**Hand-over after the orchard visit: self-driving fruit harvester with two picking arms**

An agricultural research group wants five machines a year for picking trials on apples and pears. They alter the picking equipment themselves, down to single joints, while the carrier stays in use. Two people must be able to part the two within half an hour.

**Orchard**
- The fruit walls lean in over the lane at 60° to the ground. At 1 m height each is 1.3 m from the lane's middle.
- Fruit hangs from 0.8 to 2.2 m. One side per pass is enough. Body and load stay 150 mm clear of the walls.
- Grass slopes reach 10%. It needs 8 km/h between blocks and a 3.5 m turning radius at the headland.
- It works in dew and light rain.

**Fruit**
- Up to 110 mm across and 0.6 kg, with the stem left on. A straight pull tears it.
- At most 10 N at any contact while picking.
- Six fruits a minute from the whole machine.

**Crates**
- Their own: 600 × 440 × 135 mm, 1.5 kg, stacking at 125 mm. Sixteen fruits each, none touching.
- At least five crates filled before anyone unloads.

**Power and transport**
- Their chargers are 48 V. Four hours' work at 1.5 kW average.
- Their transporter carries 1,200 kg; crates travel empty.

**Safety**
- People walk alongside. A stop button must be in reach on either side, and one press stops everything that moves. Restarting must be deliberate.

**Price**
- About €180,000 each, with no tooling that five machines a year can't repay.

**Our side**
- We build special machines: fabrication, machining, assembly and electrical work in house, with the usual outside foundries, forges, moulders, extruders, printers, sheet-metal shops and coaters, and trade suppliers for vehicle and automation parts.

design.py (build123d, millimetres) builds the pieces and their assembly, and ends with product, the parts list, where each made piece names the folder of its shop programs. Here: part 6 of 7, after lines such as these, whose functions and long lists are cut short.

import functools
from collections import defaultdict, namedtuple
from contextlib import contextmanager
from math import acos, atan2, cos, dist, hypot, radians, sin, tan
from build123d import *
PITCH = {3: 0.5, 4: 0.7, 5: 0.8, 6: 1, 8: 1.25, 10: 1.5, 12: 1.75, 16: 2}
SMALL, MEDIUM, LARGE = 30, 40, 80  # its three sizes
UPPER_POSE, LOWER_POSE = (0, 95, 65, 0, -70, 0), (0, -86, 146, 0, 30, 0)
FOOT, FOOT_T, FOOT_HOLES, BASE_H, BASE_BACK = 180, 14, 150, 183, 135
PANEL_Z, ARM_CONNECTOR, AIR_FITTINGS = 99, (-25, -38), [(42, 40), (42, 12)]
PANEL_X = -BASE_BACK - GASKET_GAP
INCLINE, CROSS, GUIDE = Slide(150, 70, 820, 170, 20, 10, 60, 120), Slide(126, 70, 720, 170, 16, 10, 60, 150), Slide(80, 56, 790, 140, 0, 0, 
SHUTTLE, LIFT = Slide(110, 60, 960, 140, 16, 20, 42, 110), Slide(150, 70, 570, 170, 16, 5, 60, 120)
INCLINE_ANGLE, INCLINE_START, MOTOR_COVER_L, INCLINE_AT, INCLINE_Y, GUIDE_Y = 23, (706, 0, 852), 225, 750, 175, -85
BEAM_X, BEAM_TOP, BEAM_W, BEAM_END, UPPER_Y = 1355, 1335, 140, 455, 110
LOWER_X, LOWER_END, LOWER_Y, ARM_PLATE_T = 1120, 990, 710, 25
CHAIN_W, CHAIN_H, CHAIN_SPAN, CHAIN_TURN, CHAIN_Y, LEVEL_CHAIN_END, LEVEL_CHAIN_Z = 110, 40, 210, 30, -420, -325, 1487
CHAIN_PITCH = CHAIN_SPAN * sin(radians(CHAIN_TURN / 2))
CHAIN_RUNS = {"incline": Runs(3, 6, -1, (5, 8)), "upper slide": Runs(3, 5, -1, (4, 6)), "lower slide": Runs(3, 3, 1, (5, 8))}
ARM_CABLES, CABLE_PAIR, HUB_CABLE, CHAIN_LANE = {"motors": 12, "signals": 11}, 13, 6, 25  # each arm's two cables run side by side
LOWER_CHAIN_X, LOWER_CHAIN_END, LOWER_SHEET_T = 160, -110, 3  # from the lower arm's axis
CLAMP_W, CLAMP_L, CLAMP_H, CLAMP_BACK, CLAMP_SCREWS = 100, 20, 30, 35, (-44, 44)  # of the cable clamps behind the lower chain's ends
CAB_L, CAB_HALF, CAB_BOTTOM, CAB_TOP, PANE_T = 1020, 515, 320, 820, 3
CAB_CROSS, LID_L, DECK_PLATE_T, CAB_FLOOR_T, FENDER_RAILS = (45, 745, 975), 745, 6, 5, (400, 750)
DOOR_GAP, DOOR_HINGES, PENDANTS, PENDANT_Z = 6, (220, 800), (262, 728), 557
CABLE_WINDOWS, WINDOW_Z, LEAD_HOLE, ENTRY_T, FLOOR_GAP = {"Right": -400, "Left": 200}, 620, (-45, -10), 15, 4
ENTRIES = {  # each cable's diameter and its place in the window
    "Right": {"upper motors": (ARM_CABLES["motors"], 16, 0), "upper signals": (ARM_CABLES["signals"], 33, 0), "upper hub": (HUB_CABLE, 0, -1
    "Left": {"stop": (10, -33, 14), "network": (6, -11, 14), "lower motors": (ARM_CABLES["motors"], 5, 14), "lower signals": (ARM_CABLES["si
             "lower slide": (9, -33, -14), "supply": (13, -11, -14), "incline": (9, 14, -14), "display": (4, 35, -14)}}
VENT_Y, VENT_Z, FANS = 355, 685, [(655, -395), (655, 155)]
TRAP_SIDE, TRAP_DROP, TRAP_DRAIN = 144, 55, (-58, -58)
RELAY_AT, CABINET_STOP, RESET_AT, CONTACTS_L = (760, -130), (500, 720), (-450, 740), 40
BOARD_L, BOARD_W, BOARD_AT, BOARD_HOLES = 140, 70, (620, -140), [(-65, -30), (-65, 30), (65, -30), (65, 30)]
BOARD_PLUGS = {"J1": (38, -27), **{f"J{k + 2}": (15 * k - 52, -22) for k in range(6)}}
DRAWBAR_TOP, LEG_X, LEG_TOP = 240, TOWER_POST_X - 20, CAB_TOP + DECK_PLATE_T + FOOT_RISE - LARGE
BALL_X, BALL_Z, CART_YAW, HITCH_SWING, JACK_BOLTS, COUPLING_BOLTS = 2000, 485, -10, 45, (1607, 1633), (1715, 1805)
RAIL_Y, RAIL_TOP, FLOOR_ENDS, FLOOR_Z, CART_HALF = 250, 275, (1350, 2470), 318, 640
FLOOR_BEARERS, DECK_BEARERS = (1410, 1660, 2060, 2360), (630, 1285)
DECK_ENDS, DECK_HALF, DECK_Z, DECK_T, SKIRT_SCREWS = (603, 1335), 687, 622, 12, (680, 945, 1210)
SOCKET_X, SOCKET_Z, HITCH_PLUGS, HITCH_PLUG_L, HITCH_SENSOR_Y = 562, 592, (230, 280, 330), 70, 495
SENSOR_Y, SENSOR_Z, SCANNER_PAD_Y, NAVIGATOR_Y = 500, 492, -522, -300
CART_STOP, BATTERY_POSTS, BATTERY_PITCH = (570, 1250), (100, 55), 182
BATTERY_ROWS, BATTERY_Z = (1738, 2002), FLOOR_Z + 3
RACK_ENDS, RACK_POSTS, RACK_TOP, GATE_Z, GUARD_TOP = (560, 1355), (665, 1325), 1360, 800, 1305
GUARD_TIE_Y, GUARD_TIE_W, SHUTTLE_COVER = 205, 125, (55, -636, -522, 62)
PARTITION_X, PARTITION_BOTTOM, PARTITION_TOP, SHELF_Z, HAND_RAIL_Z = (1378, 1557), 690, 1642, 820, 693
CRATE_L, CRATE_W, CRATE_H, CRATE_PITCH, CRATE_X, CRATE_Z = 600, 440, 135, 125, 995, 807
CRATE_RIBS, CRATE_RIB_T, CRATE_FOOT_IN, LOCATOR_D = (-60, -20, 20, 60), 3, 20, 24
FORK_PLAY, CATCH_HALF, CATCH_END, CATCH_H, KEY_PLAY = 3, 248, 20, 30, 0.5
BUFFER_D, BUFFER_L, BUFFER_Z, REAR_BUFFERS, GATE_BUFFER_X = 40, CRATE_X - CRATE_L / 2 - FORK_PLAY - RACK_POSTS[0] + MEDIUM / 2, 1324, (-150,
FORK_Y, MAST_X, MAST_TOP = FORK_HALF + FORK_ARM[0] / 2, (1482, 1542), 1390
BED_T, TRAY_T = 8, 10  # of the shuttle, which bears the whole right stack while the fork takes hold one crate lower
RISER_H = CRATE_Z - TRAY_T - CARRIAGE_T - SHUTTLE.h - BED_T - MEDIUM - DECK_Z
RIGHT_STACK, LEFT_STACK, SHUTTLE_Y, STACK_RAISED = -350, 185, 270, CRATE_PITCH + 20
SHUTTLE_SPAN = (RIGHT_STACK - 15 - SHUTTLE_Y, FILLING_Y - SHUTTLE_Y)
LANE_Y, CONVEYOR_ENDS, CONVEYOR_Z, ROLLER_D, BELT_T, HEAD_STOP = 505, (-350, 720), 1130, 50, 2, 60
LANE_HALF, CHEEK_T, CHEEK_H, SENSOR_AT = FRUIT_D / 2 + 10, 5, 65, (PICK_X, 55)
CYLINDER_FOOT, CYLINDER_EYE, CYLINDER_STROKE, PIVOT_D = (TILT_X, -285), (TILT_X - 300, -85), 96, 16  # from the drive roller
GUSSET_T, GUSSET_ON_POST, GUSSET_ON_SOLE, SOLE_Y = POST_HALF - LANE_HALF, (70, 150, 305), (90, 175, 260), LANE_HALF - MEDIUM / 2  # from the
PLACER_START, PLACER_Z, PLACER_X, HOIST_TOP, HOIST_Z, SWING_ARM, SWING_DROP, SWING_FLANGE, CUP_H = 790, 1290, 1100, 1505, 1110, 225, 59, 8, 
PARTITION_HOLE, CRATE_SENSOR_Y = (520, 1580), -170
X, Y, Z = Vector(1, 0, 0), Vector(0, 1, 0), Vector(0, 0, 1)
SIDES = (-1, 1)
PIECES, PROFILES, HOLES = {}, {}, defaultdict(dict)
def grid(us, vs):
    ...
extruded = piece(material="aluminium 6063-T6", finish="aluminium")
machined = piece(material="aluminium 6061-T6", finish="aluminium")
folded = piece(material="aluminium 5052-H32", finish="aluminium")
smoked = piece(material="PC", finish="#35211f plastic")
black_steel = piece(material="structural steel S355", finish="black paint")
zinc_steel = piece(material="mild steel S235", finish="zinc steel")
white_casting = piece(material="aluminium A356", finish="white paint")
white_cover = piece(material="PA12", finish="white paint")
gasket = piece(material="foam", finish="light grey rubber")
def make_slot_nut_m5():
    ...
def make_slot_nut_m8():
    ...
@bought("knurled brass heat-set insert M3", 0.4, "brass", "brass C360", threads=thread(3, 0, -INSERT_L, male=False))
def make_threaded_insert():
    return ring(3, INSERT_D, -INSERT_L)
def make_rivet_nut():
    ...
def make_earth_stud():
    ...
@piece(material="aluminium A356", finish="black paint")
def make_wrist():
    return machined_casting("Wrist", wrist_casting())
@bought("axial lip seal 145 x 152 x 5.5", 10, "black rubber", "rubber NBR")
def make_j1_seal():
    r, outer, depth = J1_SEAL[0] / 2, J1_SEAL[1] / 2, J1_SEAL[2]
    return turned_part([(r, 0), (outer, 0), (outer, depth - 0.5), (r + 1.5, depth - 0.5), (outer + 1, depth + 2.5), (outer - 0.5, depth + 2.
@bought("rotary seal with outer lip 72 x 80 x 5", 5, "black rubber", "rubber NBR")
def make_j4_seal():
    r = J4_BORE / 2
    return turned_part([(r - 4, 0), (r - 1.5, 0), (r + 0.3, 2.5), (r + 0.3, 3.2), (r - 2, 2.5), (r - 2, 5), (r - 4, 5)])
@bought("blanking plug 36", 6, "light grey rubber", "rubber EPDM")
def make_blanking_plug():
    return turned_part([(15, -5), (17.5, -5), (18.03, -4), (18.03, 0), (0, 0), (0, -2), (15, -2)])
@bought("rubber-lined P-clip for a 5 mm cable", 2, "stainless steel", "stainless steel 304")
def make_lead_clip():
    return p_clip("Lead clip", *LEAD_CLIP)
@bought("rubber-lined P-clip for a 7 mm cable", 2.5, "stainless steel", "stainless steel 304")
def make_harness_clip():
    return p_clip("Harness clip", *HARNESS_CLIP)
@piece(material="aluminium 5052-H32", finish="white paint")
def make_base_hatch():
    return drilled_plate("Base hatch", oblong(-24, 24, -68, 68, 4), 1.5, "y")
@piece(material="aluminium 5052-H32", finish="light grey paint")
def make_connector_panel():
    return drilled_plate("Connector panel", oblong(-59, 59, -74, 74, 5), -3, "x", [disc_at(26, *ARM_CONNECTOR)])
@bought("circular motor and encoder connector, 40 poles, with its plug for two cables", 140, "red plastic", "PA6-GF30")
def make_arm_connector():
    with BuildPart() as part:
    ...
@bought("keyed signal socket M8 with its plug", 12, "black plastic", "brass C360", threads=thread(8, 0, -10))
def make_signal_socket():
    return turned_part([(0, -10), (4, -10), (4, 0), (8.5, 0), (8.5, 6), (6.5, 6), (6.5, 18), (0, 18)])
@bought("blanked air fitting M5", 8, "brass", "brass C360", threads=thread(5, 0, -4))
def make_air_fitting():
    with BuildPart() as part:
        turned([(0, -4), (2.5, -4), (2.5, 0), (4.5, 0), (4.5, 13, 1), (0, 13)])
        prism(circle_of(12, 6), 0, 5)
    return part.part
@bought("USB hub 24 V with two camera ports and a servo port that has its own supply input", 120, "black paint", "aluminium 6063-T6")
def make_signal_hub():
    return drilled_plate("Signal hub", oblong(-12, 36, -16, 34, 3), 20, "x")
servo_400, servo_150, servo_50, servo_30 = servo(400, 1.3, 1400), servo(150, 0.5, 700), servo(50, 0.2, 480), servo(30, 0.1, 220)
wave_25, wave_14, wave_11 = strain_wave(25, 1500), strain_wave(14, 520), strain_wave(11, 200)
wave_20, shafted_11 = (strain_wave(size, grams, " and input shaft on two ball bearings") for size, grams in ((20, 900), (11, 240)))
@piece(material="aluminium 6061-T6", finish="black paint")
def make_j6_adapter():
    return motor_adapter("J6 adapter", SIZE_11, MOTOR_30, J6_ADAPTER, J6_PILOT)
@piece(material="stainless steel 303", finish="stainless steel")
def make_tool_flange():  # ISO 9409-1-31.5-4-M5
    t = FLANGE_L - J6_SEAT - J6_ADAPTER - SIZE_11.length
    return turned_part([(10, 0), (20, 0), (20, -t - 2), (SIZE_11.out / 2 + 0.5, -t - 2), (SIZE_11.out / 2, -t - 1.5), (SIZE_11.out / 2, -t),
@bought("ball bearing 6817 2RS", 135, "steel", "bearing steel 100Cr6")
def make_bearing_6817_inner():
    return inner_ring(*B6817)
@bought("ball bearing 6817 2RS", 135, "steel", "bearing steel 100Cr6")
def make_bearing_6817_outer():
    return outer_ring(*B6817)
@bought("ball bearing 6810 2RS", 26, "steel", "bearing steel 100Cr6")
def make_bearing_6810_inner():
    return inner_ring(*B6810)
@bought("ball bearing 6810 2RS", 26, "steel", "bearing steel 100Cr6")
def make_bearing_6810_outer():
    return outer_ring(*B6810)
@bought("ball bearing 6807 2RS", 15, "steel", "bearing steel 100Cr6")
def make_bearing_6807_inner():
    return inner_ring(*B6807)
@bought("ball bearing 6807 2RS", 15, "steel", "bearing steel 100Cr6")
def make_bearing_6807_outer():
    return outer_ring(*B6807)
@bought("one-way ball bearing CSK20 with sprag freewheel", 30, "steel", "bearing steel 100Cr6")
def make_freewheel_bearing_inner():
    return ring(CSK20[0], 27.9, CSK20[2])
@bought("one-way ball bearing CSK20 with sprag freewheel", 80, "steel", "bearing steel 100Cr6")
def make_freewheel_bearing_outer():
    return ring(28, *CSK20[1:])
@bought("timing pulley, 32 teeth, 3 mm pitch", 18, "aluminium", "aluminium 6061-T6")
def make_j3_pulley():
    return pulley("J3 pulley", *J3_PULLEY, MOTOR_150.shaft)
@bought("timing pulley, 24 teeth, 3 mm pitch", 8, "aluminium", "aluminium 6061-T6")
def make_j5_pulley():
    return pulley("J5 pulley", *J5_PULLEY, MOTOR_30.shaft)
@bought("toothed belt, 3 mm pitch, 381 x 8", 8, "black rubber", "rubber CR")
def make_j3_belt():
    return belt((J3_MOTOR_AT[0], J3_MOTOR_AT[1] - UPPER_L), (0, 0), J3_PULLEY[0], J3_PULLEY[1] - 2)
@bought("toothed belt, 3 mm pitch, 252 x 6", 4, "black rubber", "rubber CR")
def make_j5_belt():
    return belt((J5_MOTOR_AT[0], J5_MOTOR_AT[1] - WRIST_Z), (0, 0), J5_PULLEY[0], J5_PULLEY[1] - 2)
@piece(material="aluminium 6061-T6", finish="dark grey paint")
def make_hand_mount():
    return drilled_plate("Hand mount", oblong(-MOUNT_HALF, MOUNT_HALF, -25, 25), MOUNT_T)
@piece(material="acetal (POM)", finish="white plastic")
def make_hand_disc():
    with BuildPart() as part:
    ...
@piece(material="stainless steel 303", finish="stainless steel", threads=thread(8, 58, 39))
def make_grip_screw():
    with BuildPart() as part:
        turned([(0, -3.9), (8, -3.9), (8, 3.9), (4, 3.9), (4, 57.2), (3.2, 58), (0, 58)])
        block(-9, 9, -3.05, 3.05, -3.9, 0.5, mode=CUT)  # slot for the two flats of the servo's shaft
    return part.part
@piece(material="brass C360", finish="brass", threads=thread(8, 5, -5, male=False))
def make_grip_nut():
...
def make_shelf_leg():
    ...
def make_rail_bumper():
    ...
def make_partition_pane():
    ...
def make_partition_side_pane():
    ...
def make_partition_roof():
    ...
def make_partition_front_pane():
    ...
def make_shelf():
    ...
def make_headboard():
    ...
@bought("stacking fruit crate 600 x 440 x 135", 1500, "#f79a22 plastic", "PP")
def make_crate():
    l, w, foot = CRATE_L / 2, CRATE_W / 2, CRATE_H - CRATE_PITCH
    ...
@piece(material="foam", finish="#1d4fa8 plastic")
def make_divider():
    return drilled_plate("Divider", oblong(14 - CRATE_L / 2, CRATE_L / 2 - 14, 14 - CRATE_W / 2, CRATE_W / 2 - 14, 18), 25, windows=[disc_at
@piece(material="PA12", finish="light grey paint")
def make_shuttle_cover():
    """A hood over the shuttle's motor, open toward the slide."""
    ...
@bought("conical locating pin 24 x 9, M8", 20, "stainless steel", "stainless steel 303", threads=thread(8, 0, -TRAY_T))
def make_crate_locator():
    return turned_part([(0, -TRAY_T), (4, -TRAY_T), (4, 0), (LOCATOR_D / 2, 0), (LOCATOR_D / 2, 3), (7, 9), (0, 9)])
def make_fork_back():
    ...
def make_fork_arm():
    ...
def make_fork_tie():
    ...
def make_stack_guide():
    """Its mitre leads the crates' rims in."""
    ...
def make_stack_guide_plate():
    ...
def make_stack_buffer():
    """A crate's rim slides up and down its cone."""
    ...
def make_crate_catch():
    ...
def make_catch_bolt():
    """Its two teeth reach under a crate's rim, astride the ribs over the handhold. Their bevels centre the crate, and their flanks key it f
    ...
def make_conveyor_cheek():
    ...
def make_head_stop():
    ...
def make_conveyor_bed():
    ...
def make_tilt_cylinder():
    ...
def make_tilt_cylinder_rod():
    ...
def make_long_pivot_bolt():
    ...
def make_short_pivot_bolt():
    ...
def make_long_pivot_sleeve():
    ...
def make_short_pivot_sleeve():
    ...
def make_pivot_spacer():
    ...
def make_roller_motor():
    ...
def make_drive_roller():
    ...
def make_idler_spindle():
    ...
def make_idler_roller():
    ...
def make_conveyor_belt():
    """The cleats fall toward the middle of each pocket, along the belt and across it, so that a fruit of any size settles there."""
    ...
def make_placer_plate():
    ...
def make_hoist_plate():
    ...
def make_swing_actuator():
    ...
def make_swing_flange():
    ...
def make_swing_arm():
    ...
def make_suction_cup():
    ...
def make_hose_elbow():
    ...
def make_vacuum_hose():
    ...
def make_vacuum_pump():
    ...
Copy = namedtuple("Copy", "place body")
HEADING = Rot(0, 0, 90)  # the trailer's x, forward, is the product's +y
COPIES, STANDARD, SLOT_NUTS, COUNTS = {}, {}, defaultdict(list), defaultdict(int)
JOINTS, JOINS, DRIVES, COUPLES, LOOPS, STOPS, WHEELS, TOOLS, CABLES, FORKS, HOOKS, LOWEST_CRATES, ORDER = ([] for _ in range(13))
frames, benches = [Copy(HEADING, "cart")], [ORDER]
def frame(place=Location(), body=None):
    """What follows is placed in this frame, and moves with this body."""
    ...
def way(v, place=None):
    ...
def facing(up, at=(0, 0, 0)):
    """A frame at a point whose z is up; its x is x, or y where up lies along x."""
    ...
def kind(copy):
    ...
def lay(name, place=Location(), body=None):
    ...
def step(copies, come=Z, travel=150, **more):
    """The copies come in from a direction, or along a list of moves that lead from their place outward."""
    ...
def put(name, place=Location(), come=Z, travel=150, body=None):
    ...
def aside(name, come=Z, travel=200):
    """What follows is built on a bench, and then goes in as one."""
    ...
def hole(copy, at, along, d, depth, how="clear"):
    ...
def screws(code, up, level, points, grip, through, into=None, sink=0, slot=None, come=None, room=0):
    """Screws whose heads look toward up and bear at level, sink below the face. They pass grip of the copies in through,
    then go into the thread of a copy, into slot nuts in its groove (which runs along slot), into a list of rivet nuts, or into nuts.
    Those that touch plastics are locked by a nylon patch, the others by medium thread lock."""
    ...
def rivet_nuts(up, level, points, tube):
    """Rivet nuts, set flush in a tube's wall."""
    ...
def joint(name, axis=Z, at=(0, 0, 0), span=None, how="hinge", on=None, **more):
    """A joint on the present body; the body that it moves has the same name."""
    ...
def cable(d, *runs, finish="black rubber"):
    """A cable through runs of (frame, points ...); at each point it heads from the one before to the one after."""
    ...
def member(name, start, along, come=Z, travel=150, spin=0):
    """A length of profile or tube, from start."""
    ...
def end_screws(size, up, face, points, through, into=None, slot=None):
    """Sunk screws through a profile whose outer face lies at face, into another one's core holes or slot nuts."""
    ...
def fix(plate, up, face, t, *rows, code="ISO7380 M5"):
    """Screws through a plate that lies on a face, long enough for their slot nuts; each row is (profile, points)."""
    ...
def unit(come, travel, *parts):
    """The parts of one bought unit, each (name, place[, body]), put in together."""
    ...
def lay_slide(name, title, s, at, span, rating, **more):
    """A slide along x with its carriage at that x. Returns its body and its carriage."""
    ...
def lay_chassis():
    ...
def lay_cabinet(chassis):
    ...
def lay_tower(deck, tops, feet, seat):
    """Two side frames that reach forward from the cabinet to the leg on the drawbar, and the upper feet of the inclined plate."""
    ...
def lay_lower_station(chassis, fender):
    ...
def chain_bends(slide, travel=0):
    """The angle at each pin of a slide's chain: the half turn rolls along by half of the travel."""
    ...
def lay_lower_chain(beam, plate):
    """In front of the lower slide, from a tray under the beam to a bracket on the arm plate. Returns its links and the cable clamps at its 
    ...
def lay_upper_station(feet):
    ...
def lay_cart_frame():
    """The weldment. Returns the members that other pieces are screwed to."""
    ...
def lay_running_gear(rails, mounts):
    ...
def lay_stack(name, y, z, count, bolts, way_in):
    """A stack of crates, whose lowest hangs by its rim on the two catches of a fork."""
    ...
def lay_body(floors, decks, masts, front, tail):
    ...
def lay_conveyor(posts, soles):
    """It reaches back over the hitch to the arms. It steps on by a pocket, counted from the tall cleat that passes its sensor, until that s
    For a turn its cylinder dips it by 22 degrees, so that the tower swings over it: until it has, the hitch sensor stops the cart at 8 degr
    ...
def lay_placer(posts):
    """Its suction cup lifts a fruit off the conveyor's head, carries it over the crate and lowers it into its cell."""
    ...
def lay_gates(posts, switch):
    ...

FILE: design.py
def lay_rack(decks):
    y, low, top, back = CART_HALF - MEDIUM / 2, DECK_Z + MEDIUM / 2, DECK_Z + MEDIUM, RACK_ENDS[0] + MEDIUM / 2
    nuts = [rivet_nuts(Z, DECK_Z - DECK_T, grid([x], (-y, LANE_Y - SOLE_Y, LANE_Y + SOLE_Y, y)), bearer) for x, bearer in zip(DECK_BEARERS, decks)]
    with aside("deck", [Z * 15, -X * 900]):
        deck, skirts = put("Deck", Pos(DECK_ENDS[0], 0, DECK_Z - DECK_T)), []
        for side in SIDES:
            skirts.append(put("Side skirt", Pos(sum(DECK_ENDS) / 2, side * DECK_HALF, DECK_Z) * Rot(0, 0, 90 - 90 * side), Y * side))
            screws("M4x25", Z, DECK_Z + 2, grid(SKIRT_SCREWS, [side * (DECK_HALF - 24)]), DECK_T + 2, [skirts[-1], deck])
    for side, skirt in zip(SIDES, skirts):
        for x, bearer in zip(DECK_BEARERS, decks):
            screws("M4x25", Z, DECK_Z + 2, [(x, side * (DECK_HALF - 24))], DECK_T + 2, [skirt, deck], bearer)
    with aside("rack", [Z * 20, Y * 5 - X * 2.5, Z * 1100]):
        sides = [member("Rack side rail", (back + MEDIUM / 2, side * y, low), X) for side in SIDES]
        posts, guards, soles = [{}, {}], {}, dict(zip((-y, y), sides))
        for side, rail, pair in zip(SIDES, sides, posts):
            for x, spin in zip(RACK_POSTS, (0, 180)):
                pair[x] = member("Rack post", (x, side * y, top), Z, spin=spin)
                end_screws(MEDIUM, -Z, DECK_Z, [(x, side * y)], rail, pair[x])
        sill = member("Gate sill", (RACK_POSTS[0] + MEDIUM / 2, -y, GATE_Z - 5), X, -Y)
        for side, (x, post) in zip(SIDES, posts[0].items()):
            end_screws(MEDIUM, X * side, x + side * MEDIUM / 2, [(-y, GATE_Z - 5)], post, sill)
        switch = put("Gate switch", Pos(sum(RACK_POSTS) / 2, -y, GATE_Z + 10))
        fix(switch, Z, GATE_Z + 10, 22, (sill, [(sum(RACK_POSTS) / 2 + side * 50, -y) for side in SIDES]), code="M5")
        angles = {}
        for z in (RACK_TOP, GATE_Z + 5):
            angles[z] = angle = put("Rack angle", Pos(RACK_POSTS[0] - MEDIUM / 2, 0, z), -X)
            fix(angle, -X, RACK_POSTS[0] - MEDIUM / 2, 3, *((pair[RACK_POSTS[0]], [(side * y, z - 35)]) for side, pair in zip(SIDES, posts)))
            for v in REAR_BUFFERS * (z == RACK_TOP):
                with frame(Pos(RACK_POSTS[0] - MEDIUM / 2, RIGHT_STACK + v, BUFFER_Z)):
                    screws("M8x20", -X, -3, [(0, 0)], 3, [angle], put("Stack buffer", facing(X), X))
        with frame(Pos(RACK_POSTS[0] - MEDIUM / 2 - 18, CRATE_SENSOR_Y, z) * Rot(0, 0, 90)):  # it sees the right stack's lowest crate
            screws("M3x16", Z, 12, grid((-12, 12), [0]), 12, [put("Optical sensor")], angle)
        for x, post in posts[0].items():
            JOINS.append([put("Post buffer", facing(-Y, (x - 12, -CART_HALF, (RACK_TOP + GATE_Z) / 2)), -Y), post, "glue"])
        lay_placer(posts[1])
        with aside("conveyor", -X, 800):
            lay_conveyor(guards, soles)
        rear = member("Rack rear rail", (back, -CART_HALF, low), Y, -X)
        for v, rail in soles.items():
            end_screws(MEDIUM, -X, RACK_ENDS[0], [(v, low)], rear, rail)
        guards.update({v: member("Guard post", (back, v, top), Z, -X) for v in (20, 61)})
        head = member("Guard top rail", (back, 0, GUARD_TOP - MEDIUM / 2), Y, -X)
        for v, post in guards.items():
            end_screws(MEDIUM, -Z, DECK_Z, [(back, v)], rear, post)
            if v < LANE_Y:
                end_screws(MEDIUM, Z, GUARD_TOP, [(back, v)], head, post)
        tie, points = put("Guard tie", Pos(back, GUARD_TIE_Y, GUARD_TOP)), [GUARD_TIE_Y + side * 45 for side in SIDES]
        fix(tie, Z, GUARD_TOP, 3, (head, grid([back], points)))
        screws("ISO7380 M5x12", Z, RACK_TOP + 3, grid([back + 48], points), 6, [tie, angles[RACK_TOP]])
        for rail, post, place in ((rear, guards[20], Pos(back, 0, top) * Rot(0, 0, -90)), (sides[0], posts[0][RACK_POSTS[0]], Pos(RACK_POSTS[0] + MEDIUM / 2, -y, top))):
            with frame(place):
                bracket = put("Corner bracket", come=X, travel=50)
                fix(bracket, Z, 0, 6, (rail, [(26, 0)]), code="M8")
                fix(bracket, X, 0, 6, (post, [(0, 26)]), code="M8")
        JOINS.extend([put("Small end cap", facing(Y * side, (back, side * CART_HALF, low)), Y * side, 15), rear, "press"] for side in SIDES)
        JOINS.extend([put("Small end cap", facing(X, (RACK_ENDS[1], side * y, low)), X, 15), rail, "press"] for side, rail in zip(SIDES, sides))
    for v, rail in soles.items():
        screws("M6x50", Z, DECK_Z + 26, grid(DECK_BEARERS, [v]), 26 + DECK_T, [rail, deck], nuts, 14, come=Z if rail in sides else [Z * 69, -X * 120])
    pane = put("Guard pane", Pos(RACK_ENDS[0] - PANE_T, 0, DECK_Z), [-X * 20, -Z * 450, -X * 1000])
    fix(pane, -X, RACK_ENDS[0], PANE_T, *((guards[v], grid([v], (700, 960, 1220))) for v in (61, max(guards))))
    sockets = put("Hitch sockets", Pos(SOCKET_X, HITCH_PLUGS[1], SOCKET_Z), -X)
    fix(sockets, -Z, DECK_Z, 4, (rear, [(back, HITCH_PLUGS[1] + side * 85) for side in SIDES]), code="M5")
    step([lay("Hitch plug", facing(-X, (SOCKET_X, v, SOCKET_Z))) for v in HITCH_PLUGS], -X, 20)
    fix(put("Hitch sensor", Plane((back, HITCH_SENSOR_Y, DECK_Z), Y, -Z).location, -X), -Z, DECK_Z, 2, (rear, [(back, HITCH_SENSOR_Y + side * 43) for side in SIDES]))
    start, offset = -520, 55
    with aside("shuttle", [Z * 10, Y * 1500]):
        bed = put("Shuttle bed", Pos(CRATE_X, 0, top))
        with frame(Pos(CRATE_X, start, top + BED_T) * Rot(0, 0, 90)):
            body, carriage = lay_slide("shuttle", "Shuttle", SHUTTLE, SHUTTLE_Y - offset - start, SHUTTLE_SPAN, (90, 270, 250), after={"right lift": STACK_RAISED})
            screws("M8x16", -Z, -BED_T, grid((60, SHUTTLE.length - 60), (-30, 30)), BED_T, [bed], body)
        with frame(Pos(CRATE_X, 0, top + BED_T)):
            screws("ISO7380 M4x12", Z, 3, [(side * (SHUTTLE_COVER[0] + 7), SHUTTLE_COVER[2] - 30) for side in SIDES], 3, [put("Shuttle cover", travel=70)], bed)
    fix(bed, Z, top, BED_T, *((rail, [(CRATE_X + side * 68, side * y)]) for side, rail in zip(SIDES, sides)), code="M8")
    with frame(Pos(CRATE_X, SHUTTLE_Y - offset, CRATE_Z), "shuttle"):
        riser = member("Tray riser", (0, -60, -TRAY_T - RISER_H / 2), Y, travel=60)
        with aside("tray", Y, 700):
            tray = put("Shuttle tray", Pos(0, offset, -TRAY_T))
            inset = CRATE_FOOT_IN + KEY_PLAY + LOCATOR_D / 2
            for u, v in grid((inset - CRATE_L / 2, CRATE_L / 2 - inset), (inset - CRATE_W / 2, CRATE_W / 2 - inset)):  # inside the crate's foot
                put("Crate locator", Pos(u, v + offset), travel=12)
                hole(tray, (u, v + offset, 0), -Z, 8, TRAY_T + 1, "tap")
        screws("M8x75", Z, 0, [(-25, -42), (25, 42)], TRAY_T + RISER_H, [tray, riser], carriage)
    pane = put("Left guard pane", Pos(RACK_POSTS[0], CART_HALF, RACK_TOP), Y)
    fix(pane, Y, CART_HALF, PANE_T, *((post, grid([x], (top + 60, RACK_TOP - 150))) for x, post in posts[1].items()))
    return tray, posts[0], switch


def lay_crate(place, under, come=Z, bolts=None):
    with aside("crate", come, 900), frame(place):
        crate = put("Crate")
        JOINS.append([put("Divider", Pos(0, 0, CRATE_H - CRATE_PITCH + 3)), crate, "rests"])
    if bolts:
        benches[-1][-1]["aside"] = bolts
    JOINS.extend([crate, support, "rests"] for support in under)
    return crate


def lay_cart():
    """The left fork, which rises over the placer, holds only empty crates. Each full one joins the right stack from below;
    that stack travels low, and is unloaded through the gates. The cart stands while a crate is changed."""
    rails, floors, decks, mounts, masts, front, tail, bar = lay_cart_frame()
    lay_running_gear(rails, mounts)
    (left, right), shelf = lay_body(floors, decks, masts, front, tail)
    tray, posts, switch = lay_rack(decks)
    with frame(body="shuttle"):
        lay_crate(Pos(CRATE_X, SHUTTLE_Y, CRATE_Z), [tray], [Z * 12, Y * (LEFT_STACK - SHUTTLE_Y), Z * 1000], left)
    lay_stack("left lift", LEFT_STACK, CRATE_Z + STACK_RAISED, 5, left, Z)
    lay_stack("right lift", RIGHT_STACK, CRATE_Z, 6, right, [Z * 150, -Y * 1200])
    lay_gates(posts, switch)
    lay_crate(Pos(1880, -300, SHELF_Z + 3) * Rot(0, 0, 90), [shelf])
    return bar


CART = Pos(BALL_X, 0, 0) * Rot(0, 0, CART_YAW)
with frame(CART) as ON_CART:
    tow_bar = lay_cart()
with frame(body=joint("trailer", Z, (BALL_X, 0, BALL_Z), (CART_YAW - HITCH_SWING, CART_YAW + HITCH_SWING), after={"conveyor cylinder": -CYLINDER_STROKE})) as ON_TRAILER:
    with aside("trailer", -X, 800):
        chassis, drawbar_head, leg_plate = lay_chassis()
        tower_deck, top_rails, low_feet, fender_post = lay_cabinet(chassis)
        lower_beam, lower_plate, ON_LOWER = lay_lower_station(chassis, fender_post)
        ON_UPPER, CHAINS = lay_upper_station(lay_tower(tower_deck, top_rails, low_feet, leg_plate))
        LOWER_CHAIN = lay_lower_chain(lower_beam, lower_plate)
    coupling, ball = unit(Z, 100, ("Ball coupling", Pos(BALL_X, 0, BALL_Z)), ("Tow ball", Pos(BALL_X, 0, BALL_Z), "cart"))
    screws("ISO4017 M10x80", Y, 34, grid(COUPLING_BOLTS, [BALL_Z - 10]), 68, [coupling, drawbar_head])
with frame(CART):
    screws("ISO4017 M16x70", -Z, BALL_Z - 110, [(0, 0)], 50, [tow_bar], ball)


# ======================================================================== Cables
def blue(d, *runs):
    cable(d, *runs, finish="#6fa3dc plastic")


def earth(*run):
    cable(4, run, finish="#7fb52a plastic")


def gland(name):
    """The points of a cable that runs straight in through its gland."""
    side = next(side for side, entries in ENTRIES.items() if name in entries)
    _, u, v = ENTRIES[side][name]
    return [(CAB_L + x, CABLE_WINDOWS[side] + u, WINDOW_Z + v) for x in (PANE_T + ENTRY_T + 10, PANE_T + ENTRY_T, 0, -10)]


def in_chain(links, lane):
    """The runs through an energy chain, from its moving end to its fixed one."""
    return [(COPIES[link], (CHAIN_PITCH / 2, lane, 0)) for link in links[::-1]]


def in_lower_chain(lane):
    """The runs through the lower slide's chain, between the clamps at its two ends."""
    links, (moving, fixed) = LOWER_CHAIN
    held = [(side * CLAMP_L / 2, lane, CHAIN_H / 2) for side in SIDES]
    return [(COPIES[moving], *held), *in_chain(links, lane), (COPIES[fixed], *held[::-1])]


def wire_upper_station():
    level, inclined = CHAINS
    sliding, rising = Copy(HEADING, "upper slide"), Copy(HEADING, "incline")
    for use, d, s in cable_pair():
        loop = [(1240, -190 + (68 - s) * sin(radians(a)), 1392 + (68 - s) * cos(radians(a))) for a in range(0, 181, 45)]  # between the two chains, where it doesn't flex
        cable(d, (ON_UPPER, (PANEL_X - 39, -25, 61 - s), (PANEL_X - 58, -30, 59 - s)), (sliding, (1425, -128, 1484 - s), (1464, -190, 1466 - s)), *in_chain(level, s + CHAIN_LANE),
              (rising, (1256, -290, 1462 - s), *loop, (1260 - s / 3, -295, 1324 + s), (1257 - s, -355 + s / 2, 1321 + s / 2), (1222 - s / 3, -391 + s, 1311)), *in_chain(inclined, -s - CHAIN_LANE),
              (ON_TRAILER, *((x, y + s, z) for x, y, z in [(1158, -395, 1052), (1200, -395, 1032), (1215, -395, 985), (1195, -390, 760), (1190, -385, 670), (1165, -380, 612), (1110, -377, 602)]), *gland("upper " + use),
               *((x, y + 1.4 * s, z) for x, y, z in [(950, -360, 612), (800, -260, 560), (540, -230, 420), (458.6, -230, 400)])))
    cable(HUB_CABLE, (ON_UPPER, (PANEL_X - 21.1, -35, 144), (-BASE_BACK - 50, -42, 132)), (sliding, (1425, -125, 1518), (1468, -175, 1510)), *in_chain(level, -CHAIN_LANE),
          (rising, (1255, -295, 1508), (1220, -265, 1440), (1240, -380, 1365), (1232, -420, 1322)), *in_chain(inclined, 0),
          (ON_TRAILER, (1165, -420, 1058), (1225, -420, 1010), (1220, -415, 740), (1190, -408, 600), (1115, -402, 575), *gland("upper hub"), (965, -385, 590), (932, -300, 570), (932, 250, 480), (915, 295, 470), (890.1, 300, 470)))
    cable(9, (rising, (BEAM_X - 30.1, -400, 1372), (1302, -408, 1372), (1280, -440, 1370), (1250, -452, 1340), (1222, -446, 1313)), *in_chain(inclined, CHAIN_LANE),
          (ON_TRAILER, (1165, -445, 1058), (1240, -450, 990), (1245, -445, 730), (1205, -435, 590), (1125, -426, 572), *gland("upper slide"), (965, -415, 588), (915, -350, 530), (910, -20, 480), (880.1, 30, 470)))
    y = FOOT / 2 - 12.5  # one camera's lead hangs in slack loops; the others go to the hub in their arm's base
    cable(5, (ON_UPPER, (138.1, y, -12.5), (128, y, -5), (124, y + 2, 12), (85, y + 26, 14)),
          (rising, (1245, 95, 1432), (1245, -15, 1380), (1245, -80, 1295), (1235, -10, 1218), (1235, 60, 1250), (1255, 15, 1312), (1262, -95, 1355), (1266, -230, 1372), (1195, -480, 1365)),
          (ON_TRAILER, (1165, -520, 1100), (1180, -520, 620), (1200, -590, 300), (1130, -625, 185), (1050, -590, 290), (1075, -470, 560), (1072, -432, 622), *gland("camera"), (975, -415, 645), (940, -350, 690), (925, 200, 700), (940, 300, 560), (920, 318, 505), (890.1, 320, 500)))
    for base, side in [(ON_UPPER, -1), (ON_LOWER, -1), (ON_LOWER, 1)]:
        y = side * (FOOT / 2 - 12.5)
        cable(4, (base, (138.1, y, -12.5), (128, y, -9 + side * 4), (124, y, 12), (100, y + side * 14, 34), (20, y + side * 17, 36), (-110, y, 55), (-170, side * 66, 80), (-205, side * 45, 90 - 15 * side), (-190, 25 + side * 12, 59 - side * 12), (PANEL_X - 21.1, 25, 59 - side * 12)))
    slope = Copy(HEADING * Pos(INCLINE_START) * Rot(0, -INCLINE_ANGLE, 0) * Pos(0, INCLINE_Y, INCLINE.h / 2), "trailer")
    cable(9, (slope, (MOTOR_COVER_L - INCLINE.motor_l - 0.1, 0, 0), (60, 25, 0), (10, 45, 0), (-15, 45, 0), (-45, 10, 8), (-35, -90, 5)),
          (ON_TRAILER, (740, 30, 842), (820, 15, 835), (1010, 15, 842), (1065, 30, 790), (1085, 170, 715), (1105, 262, 660), (1118, 268, 600), (1105, 232, 588), (1078, 216, 602), *gland("incline"), (960, 212, 596), (918, 180, 570), (915, 100, 530), (880.1, 80, 510)))  # all dip before they enter, so that water drips off


def wire_cabinet():
    door = Copy(HEADING, "cabinet door")
    for use, d, s in cable_pair():
        start = ARM_CONNECTOR[0] - s
        r = (start + LOWER_CHAIN_X + CHAIN_LANE - s) / 2  # of the half turn from the plug to the clamp, which rides with the arm
        half_turn = [(PANEL_X - 45 - r * sin(radians(a)), start - r + r * cos(radians(a)), 61 - a / 10) for a in range(30, 181, 30)]
        cable(d, (ON_LOWER, (PANEL_X - 39, start, 61), *half_turn), *in_lower_chain(s - CHAIN_LANE),
              (ON_TRAILER, (1302 - s, 440, 424), (1278 - s, 325 + s / 2, 462), (1218 - s / 2, 245 + s, 535), (1145, 220 + 1.2 * s, 596), (1090, 214 + 1.3 * s, 627), *gland("lower " + use),
               *((x, y + 1.3 * s, z) for x, y, z in [(940, 213, 630), (800, 205, 590), (540, 200, 420), (458.6, 210, 400)])))
    cable(9, (ON_TRAILER, (LOWER_X, 167, 545.1), (LOWER_X - 4, 167, 570), (1088, 167, 601), *gland("lower slide"), (975, 160, 596), (940, 135, 570), (915, 122, 520), (880.1, 120, 500)))
    cable(HUB_CABLE, (ON_LOWER, (PANEL_X - 21.1, -35, 144), (PANEL_X - 55, -42, 138), (PANEL_X - 85, -85, 105), (PANEL_X - 70, -125, 60), (PANEL_X - 38, -135, 44)), *in_lower_chain(CHAIN_LANE),
          (ON_TRAILER, (1254, 440, 424), (1244, 345, 462), (1205, 275, 535), (1145, 246, 596), (1090, 239, 627), *gland("lower hub"), (965, 242, 646), (935, 280, 655), (920, 360, 540), (890.1, 380, 500)))
    # 3 m of each pendant's lead lie coiled behind it. Inside it runs up the door, and crosses near the hinge in a slack loop.
    coil = [((132 - k * 9 / 8) * cos(radians(180 - 45 * k)), 7, 6 + (100 - k * 9 / 8) * sin(radians(180 - 45 * k))) for k in range(40)]
    ends = [[(225, -425, 500), (225, -420, 420), (225, -390.1, 400)], [(560, -380, 560), (510, -100, 480), (505, 90, 440), (458.6, 120, 400)]]
    for hook, x, end in zip(HOOKS, (x + LEAD_HOLE[0] for x in PENDANTS), ends):
        z = (CAB_TOP + CAB_BOTTOM) / 2 + LEAD_HOLE[1]
        cable(8, (COPIES[hook], (-95, -32, -99.1), (-105, -30, -128), (-135, -15, -122), (-142, 6, -70), *coil),
              (door, (x - 6, -583, z - 16), (x, -576, z), (x, -566, z), (x, -538, z), (x, -490, z), (x, -477, z), (x, -456, z + 28), (x, -474, 680), (x, -474, 722)),
              (ON_TRAILER, (x - 30, -474, 742), (x - 60, -475, 700), (x - 90, -470, 630), (x - 120, -460, 660), (x - 140, -425, 700), (x - 150, -400, 640), *end), finish="light grey plastic")
    cable(4, (ON_TRAILER, (635.1, 345, 833), (700, 360, 832), (760, 365, 830), (975, 365, 830), (1012, 365, 833), (1027, 365, 825), (1029, 358, 795), (1028, 300, 680), (1036, 280, 590), (1058, 262, 572), (1068, 240, 594), *gland("display"), (975, 245, 595), (935, 272, 525), (890.1, 278, 510)))
    for (x, y), way_down in zip(FANS, ([(745, -400, 600)], [(750, -20, 700), (735, -290, 620)])):
        cable(3, (ON_TRAILER, (x + 55, y - 32, 794.9), (x + 62, y - 32, 780), (x + 88, y - 32, 765), *way_down, (730, -388 if y < 0 else -292, 423.1)))
        cable(12, (ON_TRAILER, *((x + TRAP_DRAIN[0], y + TRAP_DRAIN[1], z) for z in (CAB_TOP - TRAP_DROP - 40.1, CAB_BOTTOM + 15))), finish="clear")  # drain hose
    for d, *points in [(8, (679.9, -340, 390), (560, -335, 380), (458.6, -330, 390)), (8, (679.9, -305, 390), (545, -280, 375), (525, -100, 368), (520, 260, 368), (458.6, 300, 385)),
                       (8, (820, -284.9, 390), (820, -140, 370), (820, 4.9, 390)), (8, (880.1, -310, 390), (925, -270, 375), (930, 220, 375), (890.1, 265, 390)),  # 200 V
                       (5, (589.9, 340, 430), (520, 345, 425), (458.6, 340, 420)), (5, (589.9, 280, 500), (545, 240, 510), (540, -60, 505), (490, -110, 440), (458.6, -120, 430)), (5, (720, 239.9, 450), (720, 200, 440), (720, 155.1, 450))]:  # network
        cable(d, (ON_TRAILER, *points))
    board = Copy(HEADING * Pos(*BOARD_AT, CAB_BOTTOM + SMALL + CAB_FLOOR_T + 9.7), "trailer")
    stop = (CABINET_STOP[0], CAB_HALF - CONTACTS_L - 0.1, CABINET_STOP[1])
    leads = {"J1": [(670, -240, 420), (700, -284.9, 405)], "J2": [(500, -170, 440), (458.6, -170, 425)], "J3": [(560, 60, 420), (458.6, 85, 425)], "J4": [(660, -40, 430), (690, 4.9, 425)],
             "J6": [(560, -40, 600), (500, 380, 700), (500, 440, 720), stop], "J7": [(690, -160, 430), (724.9, -160, 425)]}
    for plug, end in leads.items():
        cable(6, (board, (*BOARD_PLUGS[plug], 0), (*BOARD_PLUGS[plug], 45)), (ON_TRAILER, *end))
    cable(4, (board, (BOARD_PLUGS["J6"][0], 0, 0), (BOARD_PLUGS["J6"][0], 0, 70)), (ON_TRAILER, (780, -330, 660), (930, *RESET_AT), (CAB_L - CONTACTS_L - 0.1, *RESET_AT)))
    cable(5, (ON_TRAILER, (770, -284.9, 405), (770, -240, 400), (770, -187.6, 405)))  # 24 V for the hand servos, through the safety relay
    cable(5, (ON_TRAILER, (780, -72.4, 440), (780, -35, 470), (780, -5, 565), (780, 165, 565), (780, 205, 510), (780, 239.9, 500)))

    def over_hitch(y):  # hangs slack enough for the tightest turn, and ends in a plug
        return [(ON_TRAILER, (1400, y - 140, 540), (1700, y - 130, 520)), (ON_CART, (100, y - 100, 260), (350, y - 10, 480), (440, y, SOCKET_Z - 12), (SOCKET_X - HITCH_PLUG_L - 0.1, y, SOCKET_Z))]

    cable(10, (board, (*BOARD_PLUGS["J5"], 0), (*BOARD_PLUGS["J5"], 60)), (ON_TRAILER, (850, -80, 640), (930, 120, 640), (975, 162, 635), *gland("stop")[::-1], (1095, 160, 628), (1190, 125, 580)), *over_hitch(HITCH_PLUGS[0]))  # stop circuit
    cable(6, (ON_TRAILER, (890.1, 345, 510), (918, 338, 524), (920, 275, 585), (935, 200, 615), (975, 189, 632), *gland("network")[::-1], (1095, 185, 628), (1190, 158, 575)), *over_hitch(HITCH_PLUGS[1]))  # network
    cable(13, (ON_TRAILER, (880.1, -370, 400), (945, -340, 430), (965, 60, 440), (960, 165, 490), (950, 189, 565), (975, 189, 600), *gland("supply")[::-1], (1100, 190, 598), (1190, 190, 565)), *over_hitch(HITCH_PLUGS[2]))  # 200 V with its earth core
    noose = lambda x, w, z: [(x, 0, z - 28), (x, w, z - 32), (x, w, z + 32), (x + 4, -w, z + 32), (x + 8, -w, z - 32), (x + 10, 0, z - 45)]
    cable(6, (ON_TRAILER, *noose(1660, 38, BALL_Z - 10), (1850, 20, 300)), (ON_CART, (30, 10, 240), *noose(120, 33, BALL_Z - 85)[::-1]), finish="steel")  # safety rope
    earth(ON_TRAILER, (880.1, -385, 375), (915, -395, 390), (930, -425, 382), (930, -430, 361.1))
    earth(ON_TRAILER, (880.1, -388, 412), (940, -405, 440), (1000, -450, 450), (1005, -478.9, 450))

def wire_cart():
    def pole(row, k, side, top=272.1):
        p = Vector(BATTERY_ROWS[row] + side * BATTERY_POSTS[0], BATTERY_PITCH * k + BATTERY_POSTS[1], BATTERY_Z + top)
        return [p, p + Z * 12, p + Z * 25]

    for a, b in [(pole(0, -1, 1), pole(0, 0, -1)), (pole(0, 0, 1), pole(0, 1, -1)), (pole(0, 1, 1), pole(1, 1, -1)), (pole(1, 1, 1), pole(1, 0, -1)), (pole(1, 0, 1), pole(1, -1, -1))]:
        cable(12, (ON_CART, *a, (a[-1] + b[-1]) / 2 + Z * 45, *b[::-1]))
    cable(12, (ON_CART, *pole(0, -1, -1), (1670, -180, 690), (1820, -340, 640), (1860, -414.9, 590)))
    cable(12, (ON_CART, *pole(1, -1, 1, 300.1), (2100, -180, 700), (2050, -340, 640), (2040, -414.9, 590)), finish="red rubber")
    x = PARTITION_X[1] + SMALL / 2 - CONTACTS_L - 0.1
    cable(5, (ON_CART, (x, -CART_STOP[0], CART_STOP[1]), (x - 25, -565, 1270), (x - 30, -550, 1378.9)))  # stop buttons
    cable(5, (ON_CART, (x, *CART_STOP), (x - 25, 560, 1280), (x - 20, 380, 1470), (x - 20, -309.9, 1460)))
    for d, *points in [(20, (2090.1, -470, 500), (2210, -450, 490), (2260, -300, 410), (2250, 330, 390), (2200, 490, 380), (2000, 510, 370), (1900.1, 510, 370)),  # isolator to traction controller
                       (13, (2090.1, -490, 400), (2124.9, -490, 400)),  # 200 V to the leakage breaker
                       (20, (1760, 399.9, 370), (1720, 350, 370), (1600, 345, 352), (1480, 320, 350), (1432, 240, 352), (1395, 130, 364), (1275.1, 100, 375)),  # traction motor
                       (14, (1900.1, 445, 345), (1979.9, 445, 345)), (8, (1900.1, 420, 345), (1979.9, 420, 345)),  # 48 V and 24 V to the fuse box
                       (12, (2060, 465.1, 335), (2090, 530, 332), (2200, 570, 335), (2264.9, 575, 345)),  # charging socket
                       (12, (2000, 465.1, 335), (1985, 550, 332), (1900, 590, 335), (1640, 585, 345), (1500, 570, 420), (1462, 565, 620), (1462, 565, 1350), (1470, 420, 1560), (1480, 200, 1595), (1490, -309.9, 1598)),  # crate controller
                       (8, (2080.1, 450, 345), (2230, 440, 345), (2320, 200, 345), (2380, 12, 358), (2440, 6, 358), (2490, 10, 360), (2590, 70, 410), (2649.9, 80, 420)),  # steering
                       (6, (1900.1, 455, 390), (2100, 455, 390), (2215, 425, 362), (2305, 200, 358), (2375, 8, 368), (2440, 2, 367), (2490, 6, 369), (2590, 66, 425), (2649.9, 80, 440)),  # its commands, encoder and stop
                       (6, (1900.1, 435, 390), (2100, 435, 388), (2200, 405, 358), (2285, 200, 352), (2362, -6, 362), (2440, -7, 366), (2495, -16, 374), (2650, -122, 700), *((2662, NAVIGATOR_Y + v, z) for v, z in ((166, 880), (166, 912), (153, 932), (130.1, 936)))),  # navigation's commands and stop
                       (8, (2080.1, 425, 345), (2210, 420, 340), (2295, 200, 335), (2365, -2, 350), (2440, -6, 358), (2500, -15, 365), (2660, -120, 700), *((2670, NAVIGATOR_Y + v, z) for v, z in ((170, 880), (170, 915), (157, 940), (130.1, 945)))),
                       (6, (1699.9, 530, 380), (1560, 540, 400), (1480, 540, 600), (1480, 540, 1350), (1490, 400, 1560), (1490, -309.9, 1580))]:  # its stop circuit and network
        cable(d, (ON_CART, *points))
    for k, (y, z, *end) in enumerate([(-500, 785), (500, 785), (-530, 565, (3200, -545, 520), (3299.9, -570, 462))]):  # sensors and scanner
        u = 9 * (k - 1)
        cable(4, (ON_CART, *((2670 + u, NAVIGATOR_Y + v, w) for v, w in ((130.1, 955), (165, 952), (179, 920), (179, 880))), (2780, u - 60, 680), (2860, u, 620), (2900, u, 618), (2940, u, 620), (3060, y, z), (3110, y, z), (3136.9, y, z), *end))
    earth(ON_CART, (1809.9, -450, 520), (1600, -400, 520), (1520, -335, 520), (1512, -296.1, 520))
    cable(7, (ON_CART, (1525, -400, 1378.9), (1525, -400, 1340), (1510, -390, 800), (1455, -340, 725), (1447, -280.1, 720)))  # lifts
    cable(7, (ON_CART, (1525, -425, 1378.9), (1525, -425, 1340), (1505, -415, 760), (1450, -350, 650), (1440, -250, 635), (1440, 80, 660), (1447, 170, 715), (1447, 219.9, 720)))
    for k, (fork, stack) in enumerate(zip(FORKS, (RIGHT_STACK, LEFT_STACK))):  # catches, with a loop for the stroke
        for side in SIDES:
            v, x, y = side * FORK_Y, 1464 - 12 * k - 3 * side, -460 + 80 * k + 20 * side
            toward = 40 if stack + v < y else -40
            blue(4, (ON_CART, (1470, y, 1378.9), (x, y - toward / 2, 1368), (x, y - toward, 1368), (x, stack + v + toward, 1365), (1490, stack + v, 1270)),
                 (fork, (120, v, -40), (90, v, -85), (58, v, -40), (50, v, 60), (12, v, 95), (-30, v, 62), (-65, v, 42), (-90, v, 40), (-111.9, v, 40)))
    down = lambda x, y: [(x, y, 1378.9), (x, y - 15, 1250), (x, y - 20, 780), (1430, y - 50, 660), (1320, y - 60, 650)]
    blue(6, (ON_CART, *down(1505, -490), (1120, -560, 690), (CRATE_X + 21.1, -570, DECK_Z + MEDIUM + BED_T + SHUTTLE.h / 2)))  # shuttle
    blue(4, (ON_CART, *down(1490, -503), (1230, -580, 690), (1190, -592, 805), (1140, -620, 828), (1065.1, -622, 821)))  # gate switch
    blue(4, (ON_CART, *down(1475, -516), (1335, -590, 690), (1354, -600, 690), (1354, -640, 680), (1300, -660, 640), (1200, -662, 634), (800, -665, 636), (680, -656, 666), (630, -630, 682), (622, -480, 690), (632, -380, 765), (625, -230, 775),
             (608, CRATE_SENSOR_Y - 30, 790), (606, CRATE_SENSOR_Y - 8, 808), (617.9, CRATE_SENSOR_Y, 811)))  # crate sensor
    y, z = PARTITION_HOLE
    over = lambda u, v: [(1480 + u, -309.9, 1500 + v), (1470 + u, 350, 1520 + v), (1430, y + u, z + v - 5), (1385, y + u, z + v), (1345, y + u, z + v)]
    running, hoisting, swinging, dipping = (Copy(ON_CART.place, body) for body in ("placer", "hoist", "placer swing", "conveyor tilt"))
    festoon = lambda v: [(1305, v, 1520), (1270, v, 1390), (1225, v, 1350), (1180, v, 1400)]  # slack for the placer's stroke
    blue(5, (ON_CART, *over(12, -6), (1320, 570, 1500), (1250, 580, 1370), (830, 580, 1345), (755, 575, 1335), (740, 575, PLACER_Z + 14.1)))  # placer
    blue(5, (ON_CART, *over(0, -12), *festoon(520)), (running, (1150, 518, 1510), (PLACER_X + 14.1, 518, 1540)))  # hoist
    for u, end in ((0, (hoisting, (1150, 466, 1130), (PLACER_X + 20.1, 466, 1115))), (-10, (swinging, (1130, 440, 1160), (1050, 450, 1150), (1015, 466, 1100), (1010, 466, 1067.1)))):  # swing, pump
        blue(4, (ON_CART, *over(-12, u + 3), *festoon(485 + u)), (running, (1150, 480 + u, 1470), (1135, 470 + u, 1440), (1165, 466 + u, 1230)), end)
    along = lambda u: [(1250, 560 + u, 1610), (800, 575 + u, 1480), (700, 582 + u / 2, 1380), (665, 582 + u / 2, 1280)]
    blue(4, (ON_CART, *over(0, 12), *along(0)), (dipping, (700, 584, 1215), (720, 593, 1165), (720, 588, 1147), (720, 577, 1141), (CONVEYOR_ENDS[1], LANE_Y + LANE_HALF + 0.1, 1141)))  # conveyor
    blue(4, (ON_CART, *over(10, 6), *along(12)), (dipping, (668, 587, 1235), (678, 582, 1212), (680, 581, 1194.1)))  # its sensor
    for d, v, *points in [(10, HITCH_PLUGS[0], (1300, 340, 450), (1620, 440, 375), (1699.9, 450, 370)), (6, HITCH_PLUGS[1], (1300, 365, 470), (1620, 470, 390), (1699.9, 485, 385)),
                          (13, HITCH_PLUGS[2], (1300, 315, 480), (1410, 300, 440), (1445, 200, 410), (1450, -100, 400), (1445, -300, 400), (1540, -380, 400), (1700, -385, 400), (2040, -385, 400), (2105, -388, 400), (2136, -415, 400), (2142, -449.9, 400))]:
        cable(d, (ON_CART, (580, v, SOCKET_Z - 30.1), (600, v + 20, 500), (670, 220 + v / 2, 490), (760, 220 + v / 2, 535), (1060, 220 + v / 2, 535), *points))  # from the hitch's sockets
    cable(1.5, (ON_CART, (RACK_ENDS[0] + 0.9, HITCH_SENSOR_Y, SOCKET_Z)), (ON_TRAILER, (LEG_X + 30.1, 0, SOCKET_Z)), finish="steel")  # the hitch sensor's wire
    cable(5, (ON_CART, (580, HITCH_SENSOR_Y - 25, DECK_Z - 60.1), (600, 450, 500), (670, 410, 490), (760, 405, 535), (1060, 405, 535), (1300, 390, 480), (1620, 495, 400), (1699.9, 505, 395)))
    blue(5, (ON_CART, *down(1520, -470), (1230, -440, 634), (1100, -200, 632), (900, 300, 632), (888, 380, 642), (888, 435, 668), (886, 480, 668), (860, LANE_Y, 650), (800, LANE_Y, 630), (650, LANE_Y, 642), (611, LANE_Y, 700), (609, LANE_Y, 760), (609, LANE_Y, 845), (606, LANE_Y, 910)),
         (COPIES["Tilt cylinder-1"], (55, 0, 45), (22.1, 0, 45)))  # its cylinder


wire_upper_station()
wire_cabinet()
wire_cart()


# ======================================================================== At work: drive up, reach, grip, twist the fruit off, convey it and set it in a crate
def arm_at(name, *angles):
    return {f"{name} J{k + 1}": angle - drawn for k, (angle, drawn) in enumerate(zip(angles, UPPER_POSE if name == "upper" else LOWER_POSE))}


def slide_at(name, travel):
    """The slide and the pins of its chain, but for two in the half turn and the last, which find their own angle."""
    turns = [now - drawn for now, drawn in zip(chain_bends(name, travel), chain_bends(name))][:-1]
    return {name: travel, **{f"{name} chain {k}": turn for k, turn in enumerate(turns, 1) if k not in CHAIN_RUNS[name].free}}


SHOW = [{"move": {"rear wheels": 45, **slide_at("incline", -CHAIN_PITCH), **slide_at("upper slide", CHAIN_PITCH), "upper grip": -800, "lower grip": -800, "left lift": 60, "shuttle": SHUTTLE_SPAN[1], "hoist": -150}, "seconds": 0.6},
        {"move": {**slide_at("incline", -100), **slide_at("upper slide", 100), **slide_at("lower slide", CHAIN_PITCH), **arm_at("upper", 20, 45, 45, 25, -15, -25), "left lift": 130, "hoist": -325}, "seconds": 0.8},
        {"move": {"upper grip": 100, "upper twist": 60, **slide_at("lower slide", 150), **arm_at("lower", 15, 25, 50, -25, 15, 25), "left lift": 200, "placer": -198, "placer swing": -10}, "seconds": 0.8},
        {"move": {**slide_at("incline", -CHAIN_PITCH), **slide_at("upper slide", 3 * CHAIN_PITCH)}, "seconds": 0.3},
        {"move": {"lower grip": 100, "lower twist": 60, **slide_at("incline", 0), **slide_at("upper slide", 230), **arm_at("upper", -62.5, 118, 48.5, 0, -69.5, -180)}, "seconds": 1},
        {"move": {"upper grip": -600}, "seconds": 0.4},
        {"move": {"conveyor": 317, "hoist": -290, "right lift": 70}, "seconds": 0.7},
        {"move": {"hoist": -325}, "seconds": 0.2},
        {"move": {"placer": 0, "placer swing": -6, "right lift": 120}, "seconds": 0.5},
        {"move": {"hoist": -76, "right lift": STACK_RAISED}, "seconds": 0.9},
        {"move": {"placer": -75, "placer swing": 74}, "seconds": 0.5},
        {"move": {"hoist": 42}, "seconds": 0.5}]


def with_slot_nuts(steps):
    """The order of assembly, with each profile's slot nuts slid in from its end before it goes in."""
    out = []
    for entry in steps:
        if "group" in entry:
            entry = {**entry, "steps": with_slot_nuts(entry["steps"])}
        elif (profile := entry["put"][0]) in SLOT_NUTS:
            along = way(Z, COPIES[profile].place)
            nuts = sorted(SLOT_NUTS[profile], key=lambda nut: COPIES[nut].place.position.dot(along))
            out.append({"group": profile + " with nuts", "steps": [{"put": [profile]}, {"put": nuts, "from": along, "travel": 1400}]})
            entry = {**entry, "put": [f"@{profile} with nuts"]}
        out.append(entry)
    return out

def parts_list():
    """All pieces, the bought ones with their tapped holes."""
    pieces = {name: {"bought": code} for name, code in STANDARD.items()}
    for name in dict.fromkeys(kind(copy) for copy in COPIES if kind(copy) in PIECES):
        pieces[name] = entry = dict(PIECES[name])
        threads = [{"male": False, "d": h.d, "pitch": PITCH[h.d], "from": h.at, "to": h.at + h.along * h.depth} for h in HOLES[name].values() if h.kind == "tap"]
        if "bought" in entry and threads:
            entry["threads"] = entry.get("threads", []) + threads
    return pieces


def copies(name, shape):
    return [copy.place * shape for label, copy in COPIES.items() if kind(label) == name]


if __name__ == "__main__":
    assembly = Compound(children=[
        *copies("Frame rail", make_frame_rail()),  # Frame rail
        *copies("Floor bearer", make_floor_bearer()),  # Floor bearer
        *copies("Front axle beam", make_front_axle_beam()),  # Front axle beam
        *copies("Kingpin lug", make_kingpin_lug()),  # Kingpin lug
        *copies("Frame upright", make_frame_upright()),  # Frame upright
        *copies("Mast foot", make_mast_foot()),  # Mast foot
        *copies("Lift mast", make_lift_mast()),  # Lift mast
        *copies("Deck rail", make_deck_rail()),  # Deck rail
        *copies("Spring hanger", make_spring_hanger()),  # Spring hanger
        *copies("Frame tie", make_frame_tie()),  # Frame tie
        *copies("Nose bar", make_nose_bar()),  # Nose bar
        *copies("Sensor pad", make_sensor_pad()),  # Sensor pad
        *copies("Frame cross tube", make_frame_cross_tube()),  # Frame cross tube
        *copies("Hitch post", make_hitch_post()),  # Hitch post
        *copies("Tow bar", make_tow_bar()),  # Tow bar
        *copies("Deck bearer", make_deck_bearer()),  # Deck bearer
        *copies("Tow bar sleeve", make_tow_bar_sleeve()),  # Tow bar sleeve
        *copies("Transaxle", make_transaxle()),  # Transaxle
        *copies("Rear axle shaft", make_rear_axle_shaft()),  # Rear axle shaft
        *copies("Leaf spring", make_leaf_spring()),  # Leaf spring
        *copies("Axle pad", make_axle_pad()),  # Axle pad
        *copies("Damper", make_damper()),  # Damper
        *copies("Cart tyre", make_cart_tyre()),  # Cart tyre
        *copies("Cart rim", make_cart_rim()),  # Cart rim
        *copies("Rivet nut", make_rivet_nut()),  # Rivet nut
        *copies("Steering gear", make_steering_gear()),  # Steering gear
        *copies("Steering rack", make_steering_rack()),  # Steering rack
        *copies("Right knuckle", make_right_knuckle()),  # Right knuckle
        *copies("Front hub", make_front_hub()),  # Front hub
        *copies("Kingpin", make_kingpin()),  # Kingpin
        *copies("Tie rod", make_tie_rod()),  # Tie rod
        *copies("Tie rod pin", make_tie_rod_pin()),  # Tie rod pin
        *copies("Left knuckle", make_left_knuckle()),  # Left knuckle
        *copies("Cart floor", make_cart_floor()),  # Cart floor
        *copies("Partition rail", make_partition_rail()),  # Partition rail
        *copies("Partition post", make_partition_post()),  # Partition post
        *copies("Hand rail", make_hand_rail()),  # Hand rail
        *copies("Shelf rail", make_shelf_rail()),  # Shelf rail
        *copies("Rail bumper", make_rail_bumper()),  # Rail bumper
        *copies("Rail spacer", make_rail_spacer()),  # Rail spacer
        *copies("Slot nut m8", make_slot_nut_m8()),  # Slot nut m8
        *copies("Shelf leg", make_shelf_leg()),  # Shelf leg
        *copies("Earth stud", make_earth_stud()),  # Earth stud
        *copies("Lift slide", make_lift_slide()),  # Lift slide
        *copies("Lift carriage", make_lift_carriage()),  # Lift carriage
        *copies("Lift ball screw", make_lift_ball_screw()),  # Lift ball screw
        *copies("Lift motor", make_lift_motor()),  # Lift motor
        *copies("Fork back", make_fork_back()),  # Fork back
        *copies("Fork arm", make_fork_arm()),  # Fork arm
        *copies("Crate controller", make_crate_controller()),  # Crate controller
        *copies("Slot nut m5", make_slot_nut_m5()),  # Slot nut m5
        *copies("Partition pane", make_partition_pane()),  # Partition pane
        *copies("Fork tie", make_fork_tie()),  # Fork tie
        *copies("Crate catch", make_crate_catch()),  # Crate catch
        *copies("Catch bolt", make_catch_bolt()),  # Catch bolt
        *copies("Stack guide", make_stack_guide()),  # Stack guide
        *copies("Stack guide plate", make_stack_guide_plate()),  # Stack guide plate
        *copies("Partition front pane", make_partition_front_pane()),  # Partition front pane
        *copies("Panel stop", make_panel_stop()),  # Panel stop
        *copies("Contact block", make_contact_block()),  # Contact block
        *copies("Partition side pane", make_partition_side_pane()),  # Partition side pane
        *copies("Partition roof", make_partition_roof()),  # Partition roof
        *copies("Sill", make_sill()),  # Sill
        *copies("Battery tray", make_battery_tray()),  # Battery tray
        *copies("Battery", make_battery()),  # Battery
        *copies("Terminal boot", make_terminal_boot()),  # Terminal boot
        *copies("Battery strap", make_battery_strap()),  # Battery strap
        *copies("Pack fuse", make_pack_fuse()),  # Pack fuse
        *copies("Inverter", make_inverter()),  # Inverter
        *copies("Leakage breaker", make_leakage_breaker()),  # Leakage breaker
        *copies("Traction controller", make_traction_controller()),  # Traction controller
        *copies("Fuse box", make_fuse_box()),  # Fuse box
        *copies("Charging socket", make_charging_socket()),  # Charging socket
        *copies("Side box cover", make_side_box_cover()),  # Side box cover
        *copies("Dash", make_dash()),  # Dash
        *copies("Navigation computer", make_navigation_computer()),  # Navigation computer
        *copies("Body washer", make_body_washer()),  # Body washer
        *copies("Nose", make_nose()),  # Nose
        *copies("Scanner bracket", make_scanner_bracket()),  # Scanner bracket
        *copies("Obstacle sensor", make_obstacle_sensor()),  # Obstacle sensor
        *copies("Row scanner", make_row_scanner()),  # Row scanner
        *copies("Rear bumper", make_rear_bumper()),  # Rear bumper
        *copies("Rear wing", make_rear_wing()),  # Rear wing
        *copies("Rear skirt", make_rear_skirt()),  # Rear skirt
        *copies("Shelf", make_shelf()),  # Shelf
        *copies("Headboard", make_headboard()),  # Headboard
        *copies("Deck", make_deck()),  # Deck
        *copies("Side skirt", make_side_skirt()),  # Side skirt
        *copies("Rack side rail", make_rack_side_rail()),  # Rack side rail
        *copies("Rack post", make_rack_post()),  # Rack post
        *copies("Gate sill", make_gate_sill()),  # Gate sill
        *copies("Gate switch", make_gate_switch()),  # Gate switch
        *copies("Rack angle", make_rack_angle()),  # Rack angle
        *copies("Stack buffer", make_stack_buffer()),  # Stack buffer
        *copies("Optical sensor", make_optical_sensor()),  # Optical sensor
        *copies("Post buffer", make_post_buffer()),  # Post buffer
        *copies("Placer plate", make_placer_plate()),  # Placer plate
        *copies("Placer slide", make_placer_slide()),  # Placer slide
        *copies("Placer carriage", make_placer_carriage()),  # Placer carriage
        *copies("Placer ball screw", make_placer_ball_screw()),  # Placer ball screw
        *copies("Placer motor", make_placer_motor()),  # Placer motor
        *copies("Hoist plate", make_hoist_plate()),  # Hoist plate
        *copies("Swing actuator", make_swing_actuator()),  # Swing actuator
        *copies("Swing flange", make_swing_flange()),  # Swing flange
        *copies("Swing arm", make_swing_arm()),  # Swing arm
        *copies("Suction cup", make_suction_cup()),  # Suction cup
        *copies("Hose elbow", make_hose_elbow()),  # Hose elbow
        *copies("Vacuum hose", make_vacuum_hose()),  # Vacuum hose
        *copies("Vacuum pump", make_vacuum_pump()),  # Vacuum pump
        *copies("Conveyor bed", make_conveyor_bed()),  # Conveyor bed
        *copies("Roller motor", make_roller_motor()),  # Roller motor
        *copies("Drive roller", make_drive_roller()),  # Drive roller
        *copies("Idler spindle", make_idler_spindle()),  # Idler spindle
        *copies("Idler roller", make_idler_roller()),  # Idler roller
        *copies("Conveyor belt", make_conveyor_belt()),  # Conveyor belt
        *copies("Head stop", make_head_stop()),  # Head stop
        *copies("Conveyor cheek", make_conveyor_cheek()),  # Conveyor cheek
        *copies("Long pivot sleeve", make_long_pivot_sleeve()),  # Long pivot sleeve
        *copies("Conveyor post", make_conveyor_post()),  # Conveyor post
        *copies("Conveyor gusset", make_conveyor_gusset()),  # Conveyor gusset
        *copies("Long pivot bolt", make_long_pivot_bolt()),  # Long pivot bolt
        *copies("Tilt cylinder", make_tilt_cylinder()),  # Tilt cylinder
        *copies("Tilt cylinder rod", make_tilt_cylinder_rod()),  # Tilt cylinder rod
        *copies("Short pivot sleeve", make_short_pivot_sleeve()),  # Short pivot sleeve
        *copies("Pivot spacer", make_pivot_spacer()),  # Pivot spacer
        *copies("Short pivot bolt", make_short_pivot_bolt()),  # Short pivot bolt
        *copies("Rack rear rail", make_rack_rear_rail()),  # Rack rear rail
        *copies("Guard post", make_guard_post()),  # Guard post
        *copies("Guard top rail", make_guard_top_rail()),  # Guard top rail
        *copies("Guard tie", make_guard_tie()),  # Guard tie
        *copies("Corner bracket", make_corner_bracket()),  # Corner bracket
        *copies("Small end cap", make_small_end_cap()),  # Small end cap
        *copies("Guard pane", make_guard_pane()),  # Guard pane
        *copies("Hitch sockets", make_hitch_sockets()),  # Hitch sockets
        *copies("Hitch plug", make_hitch_plug()),  # Hitch plug
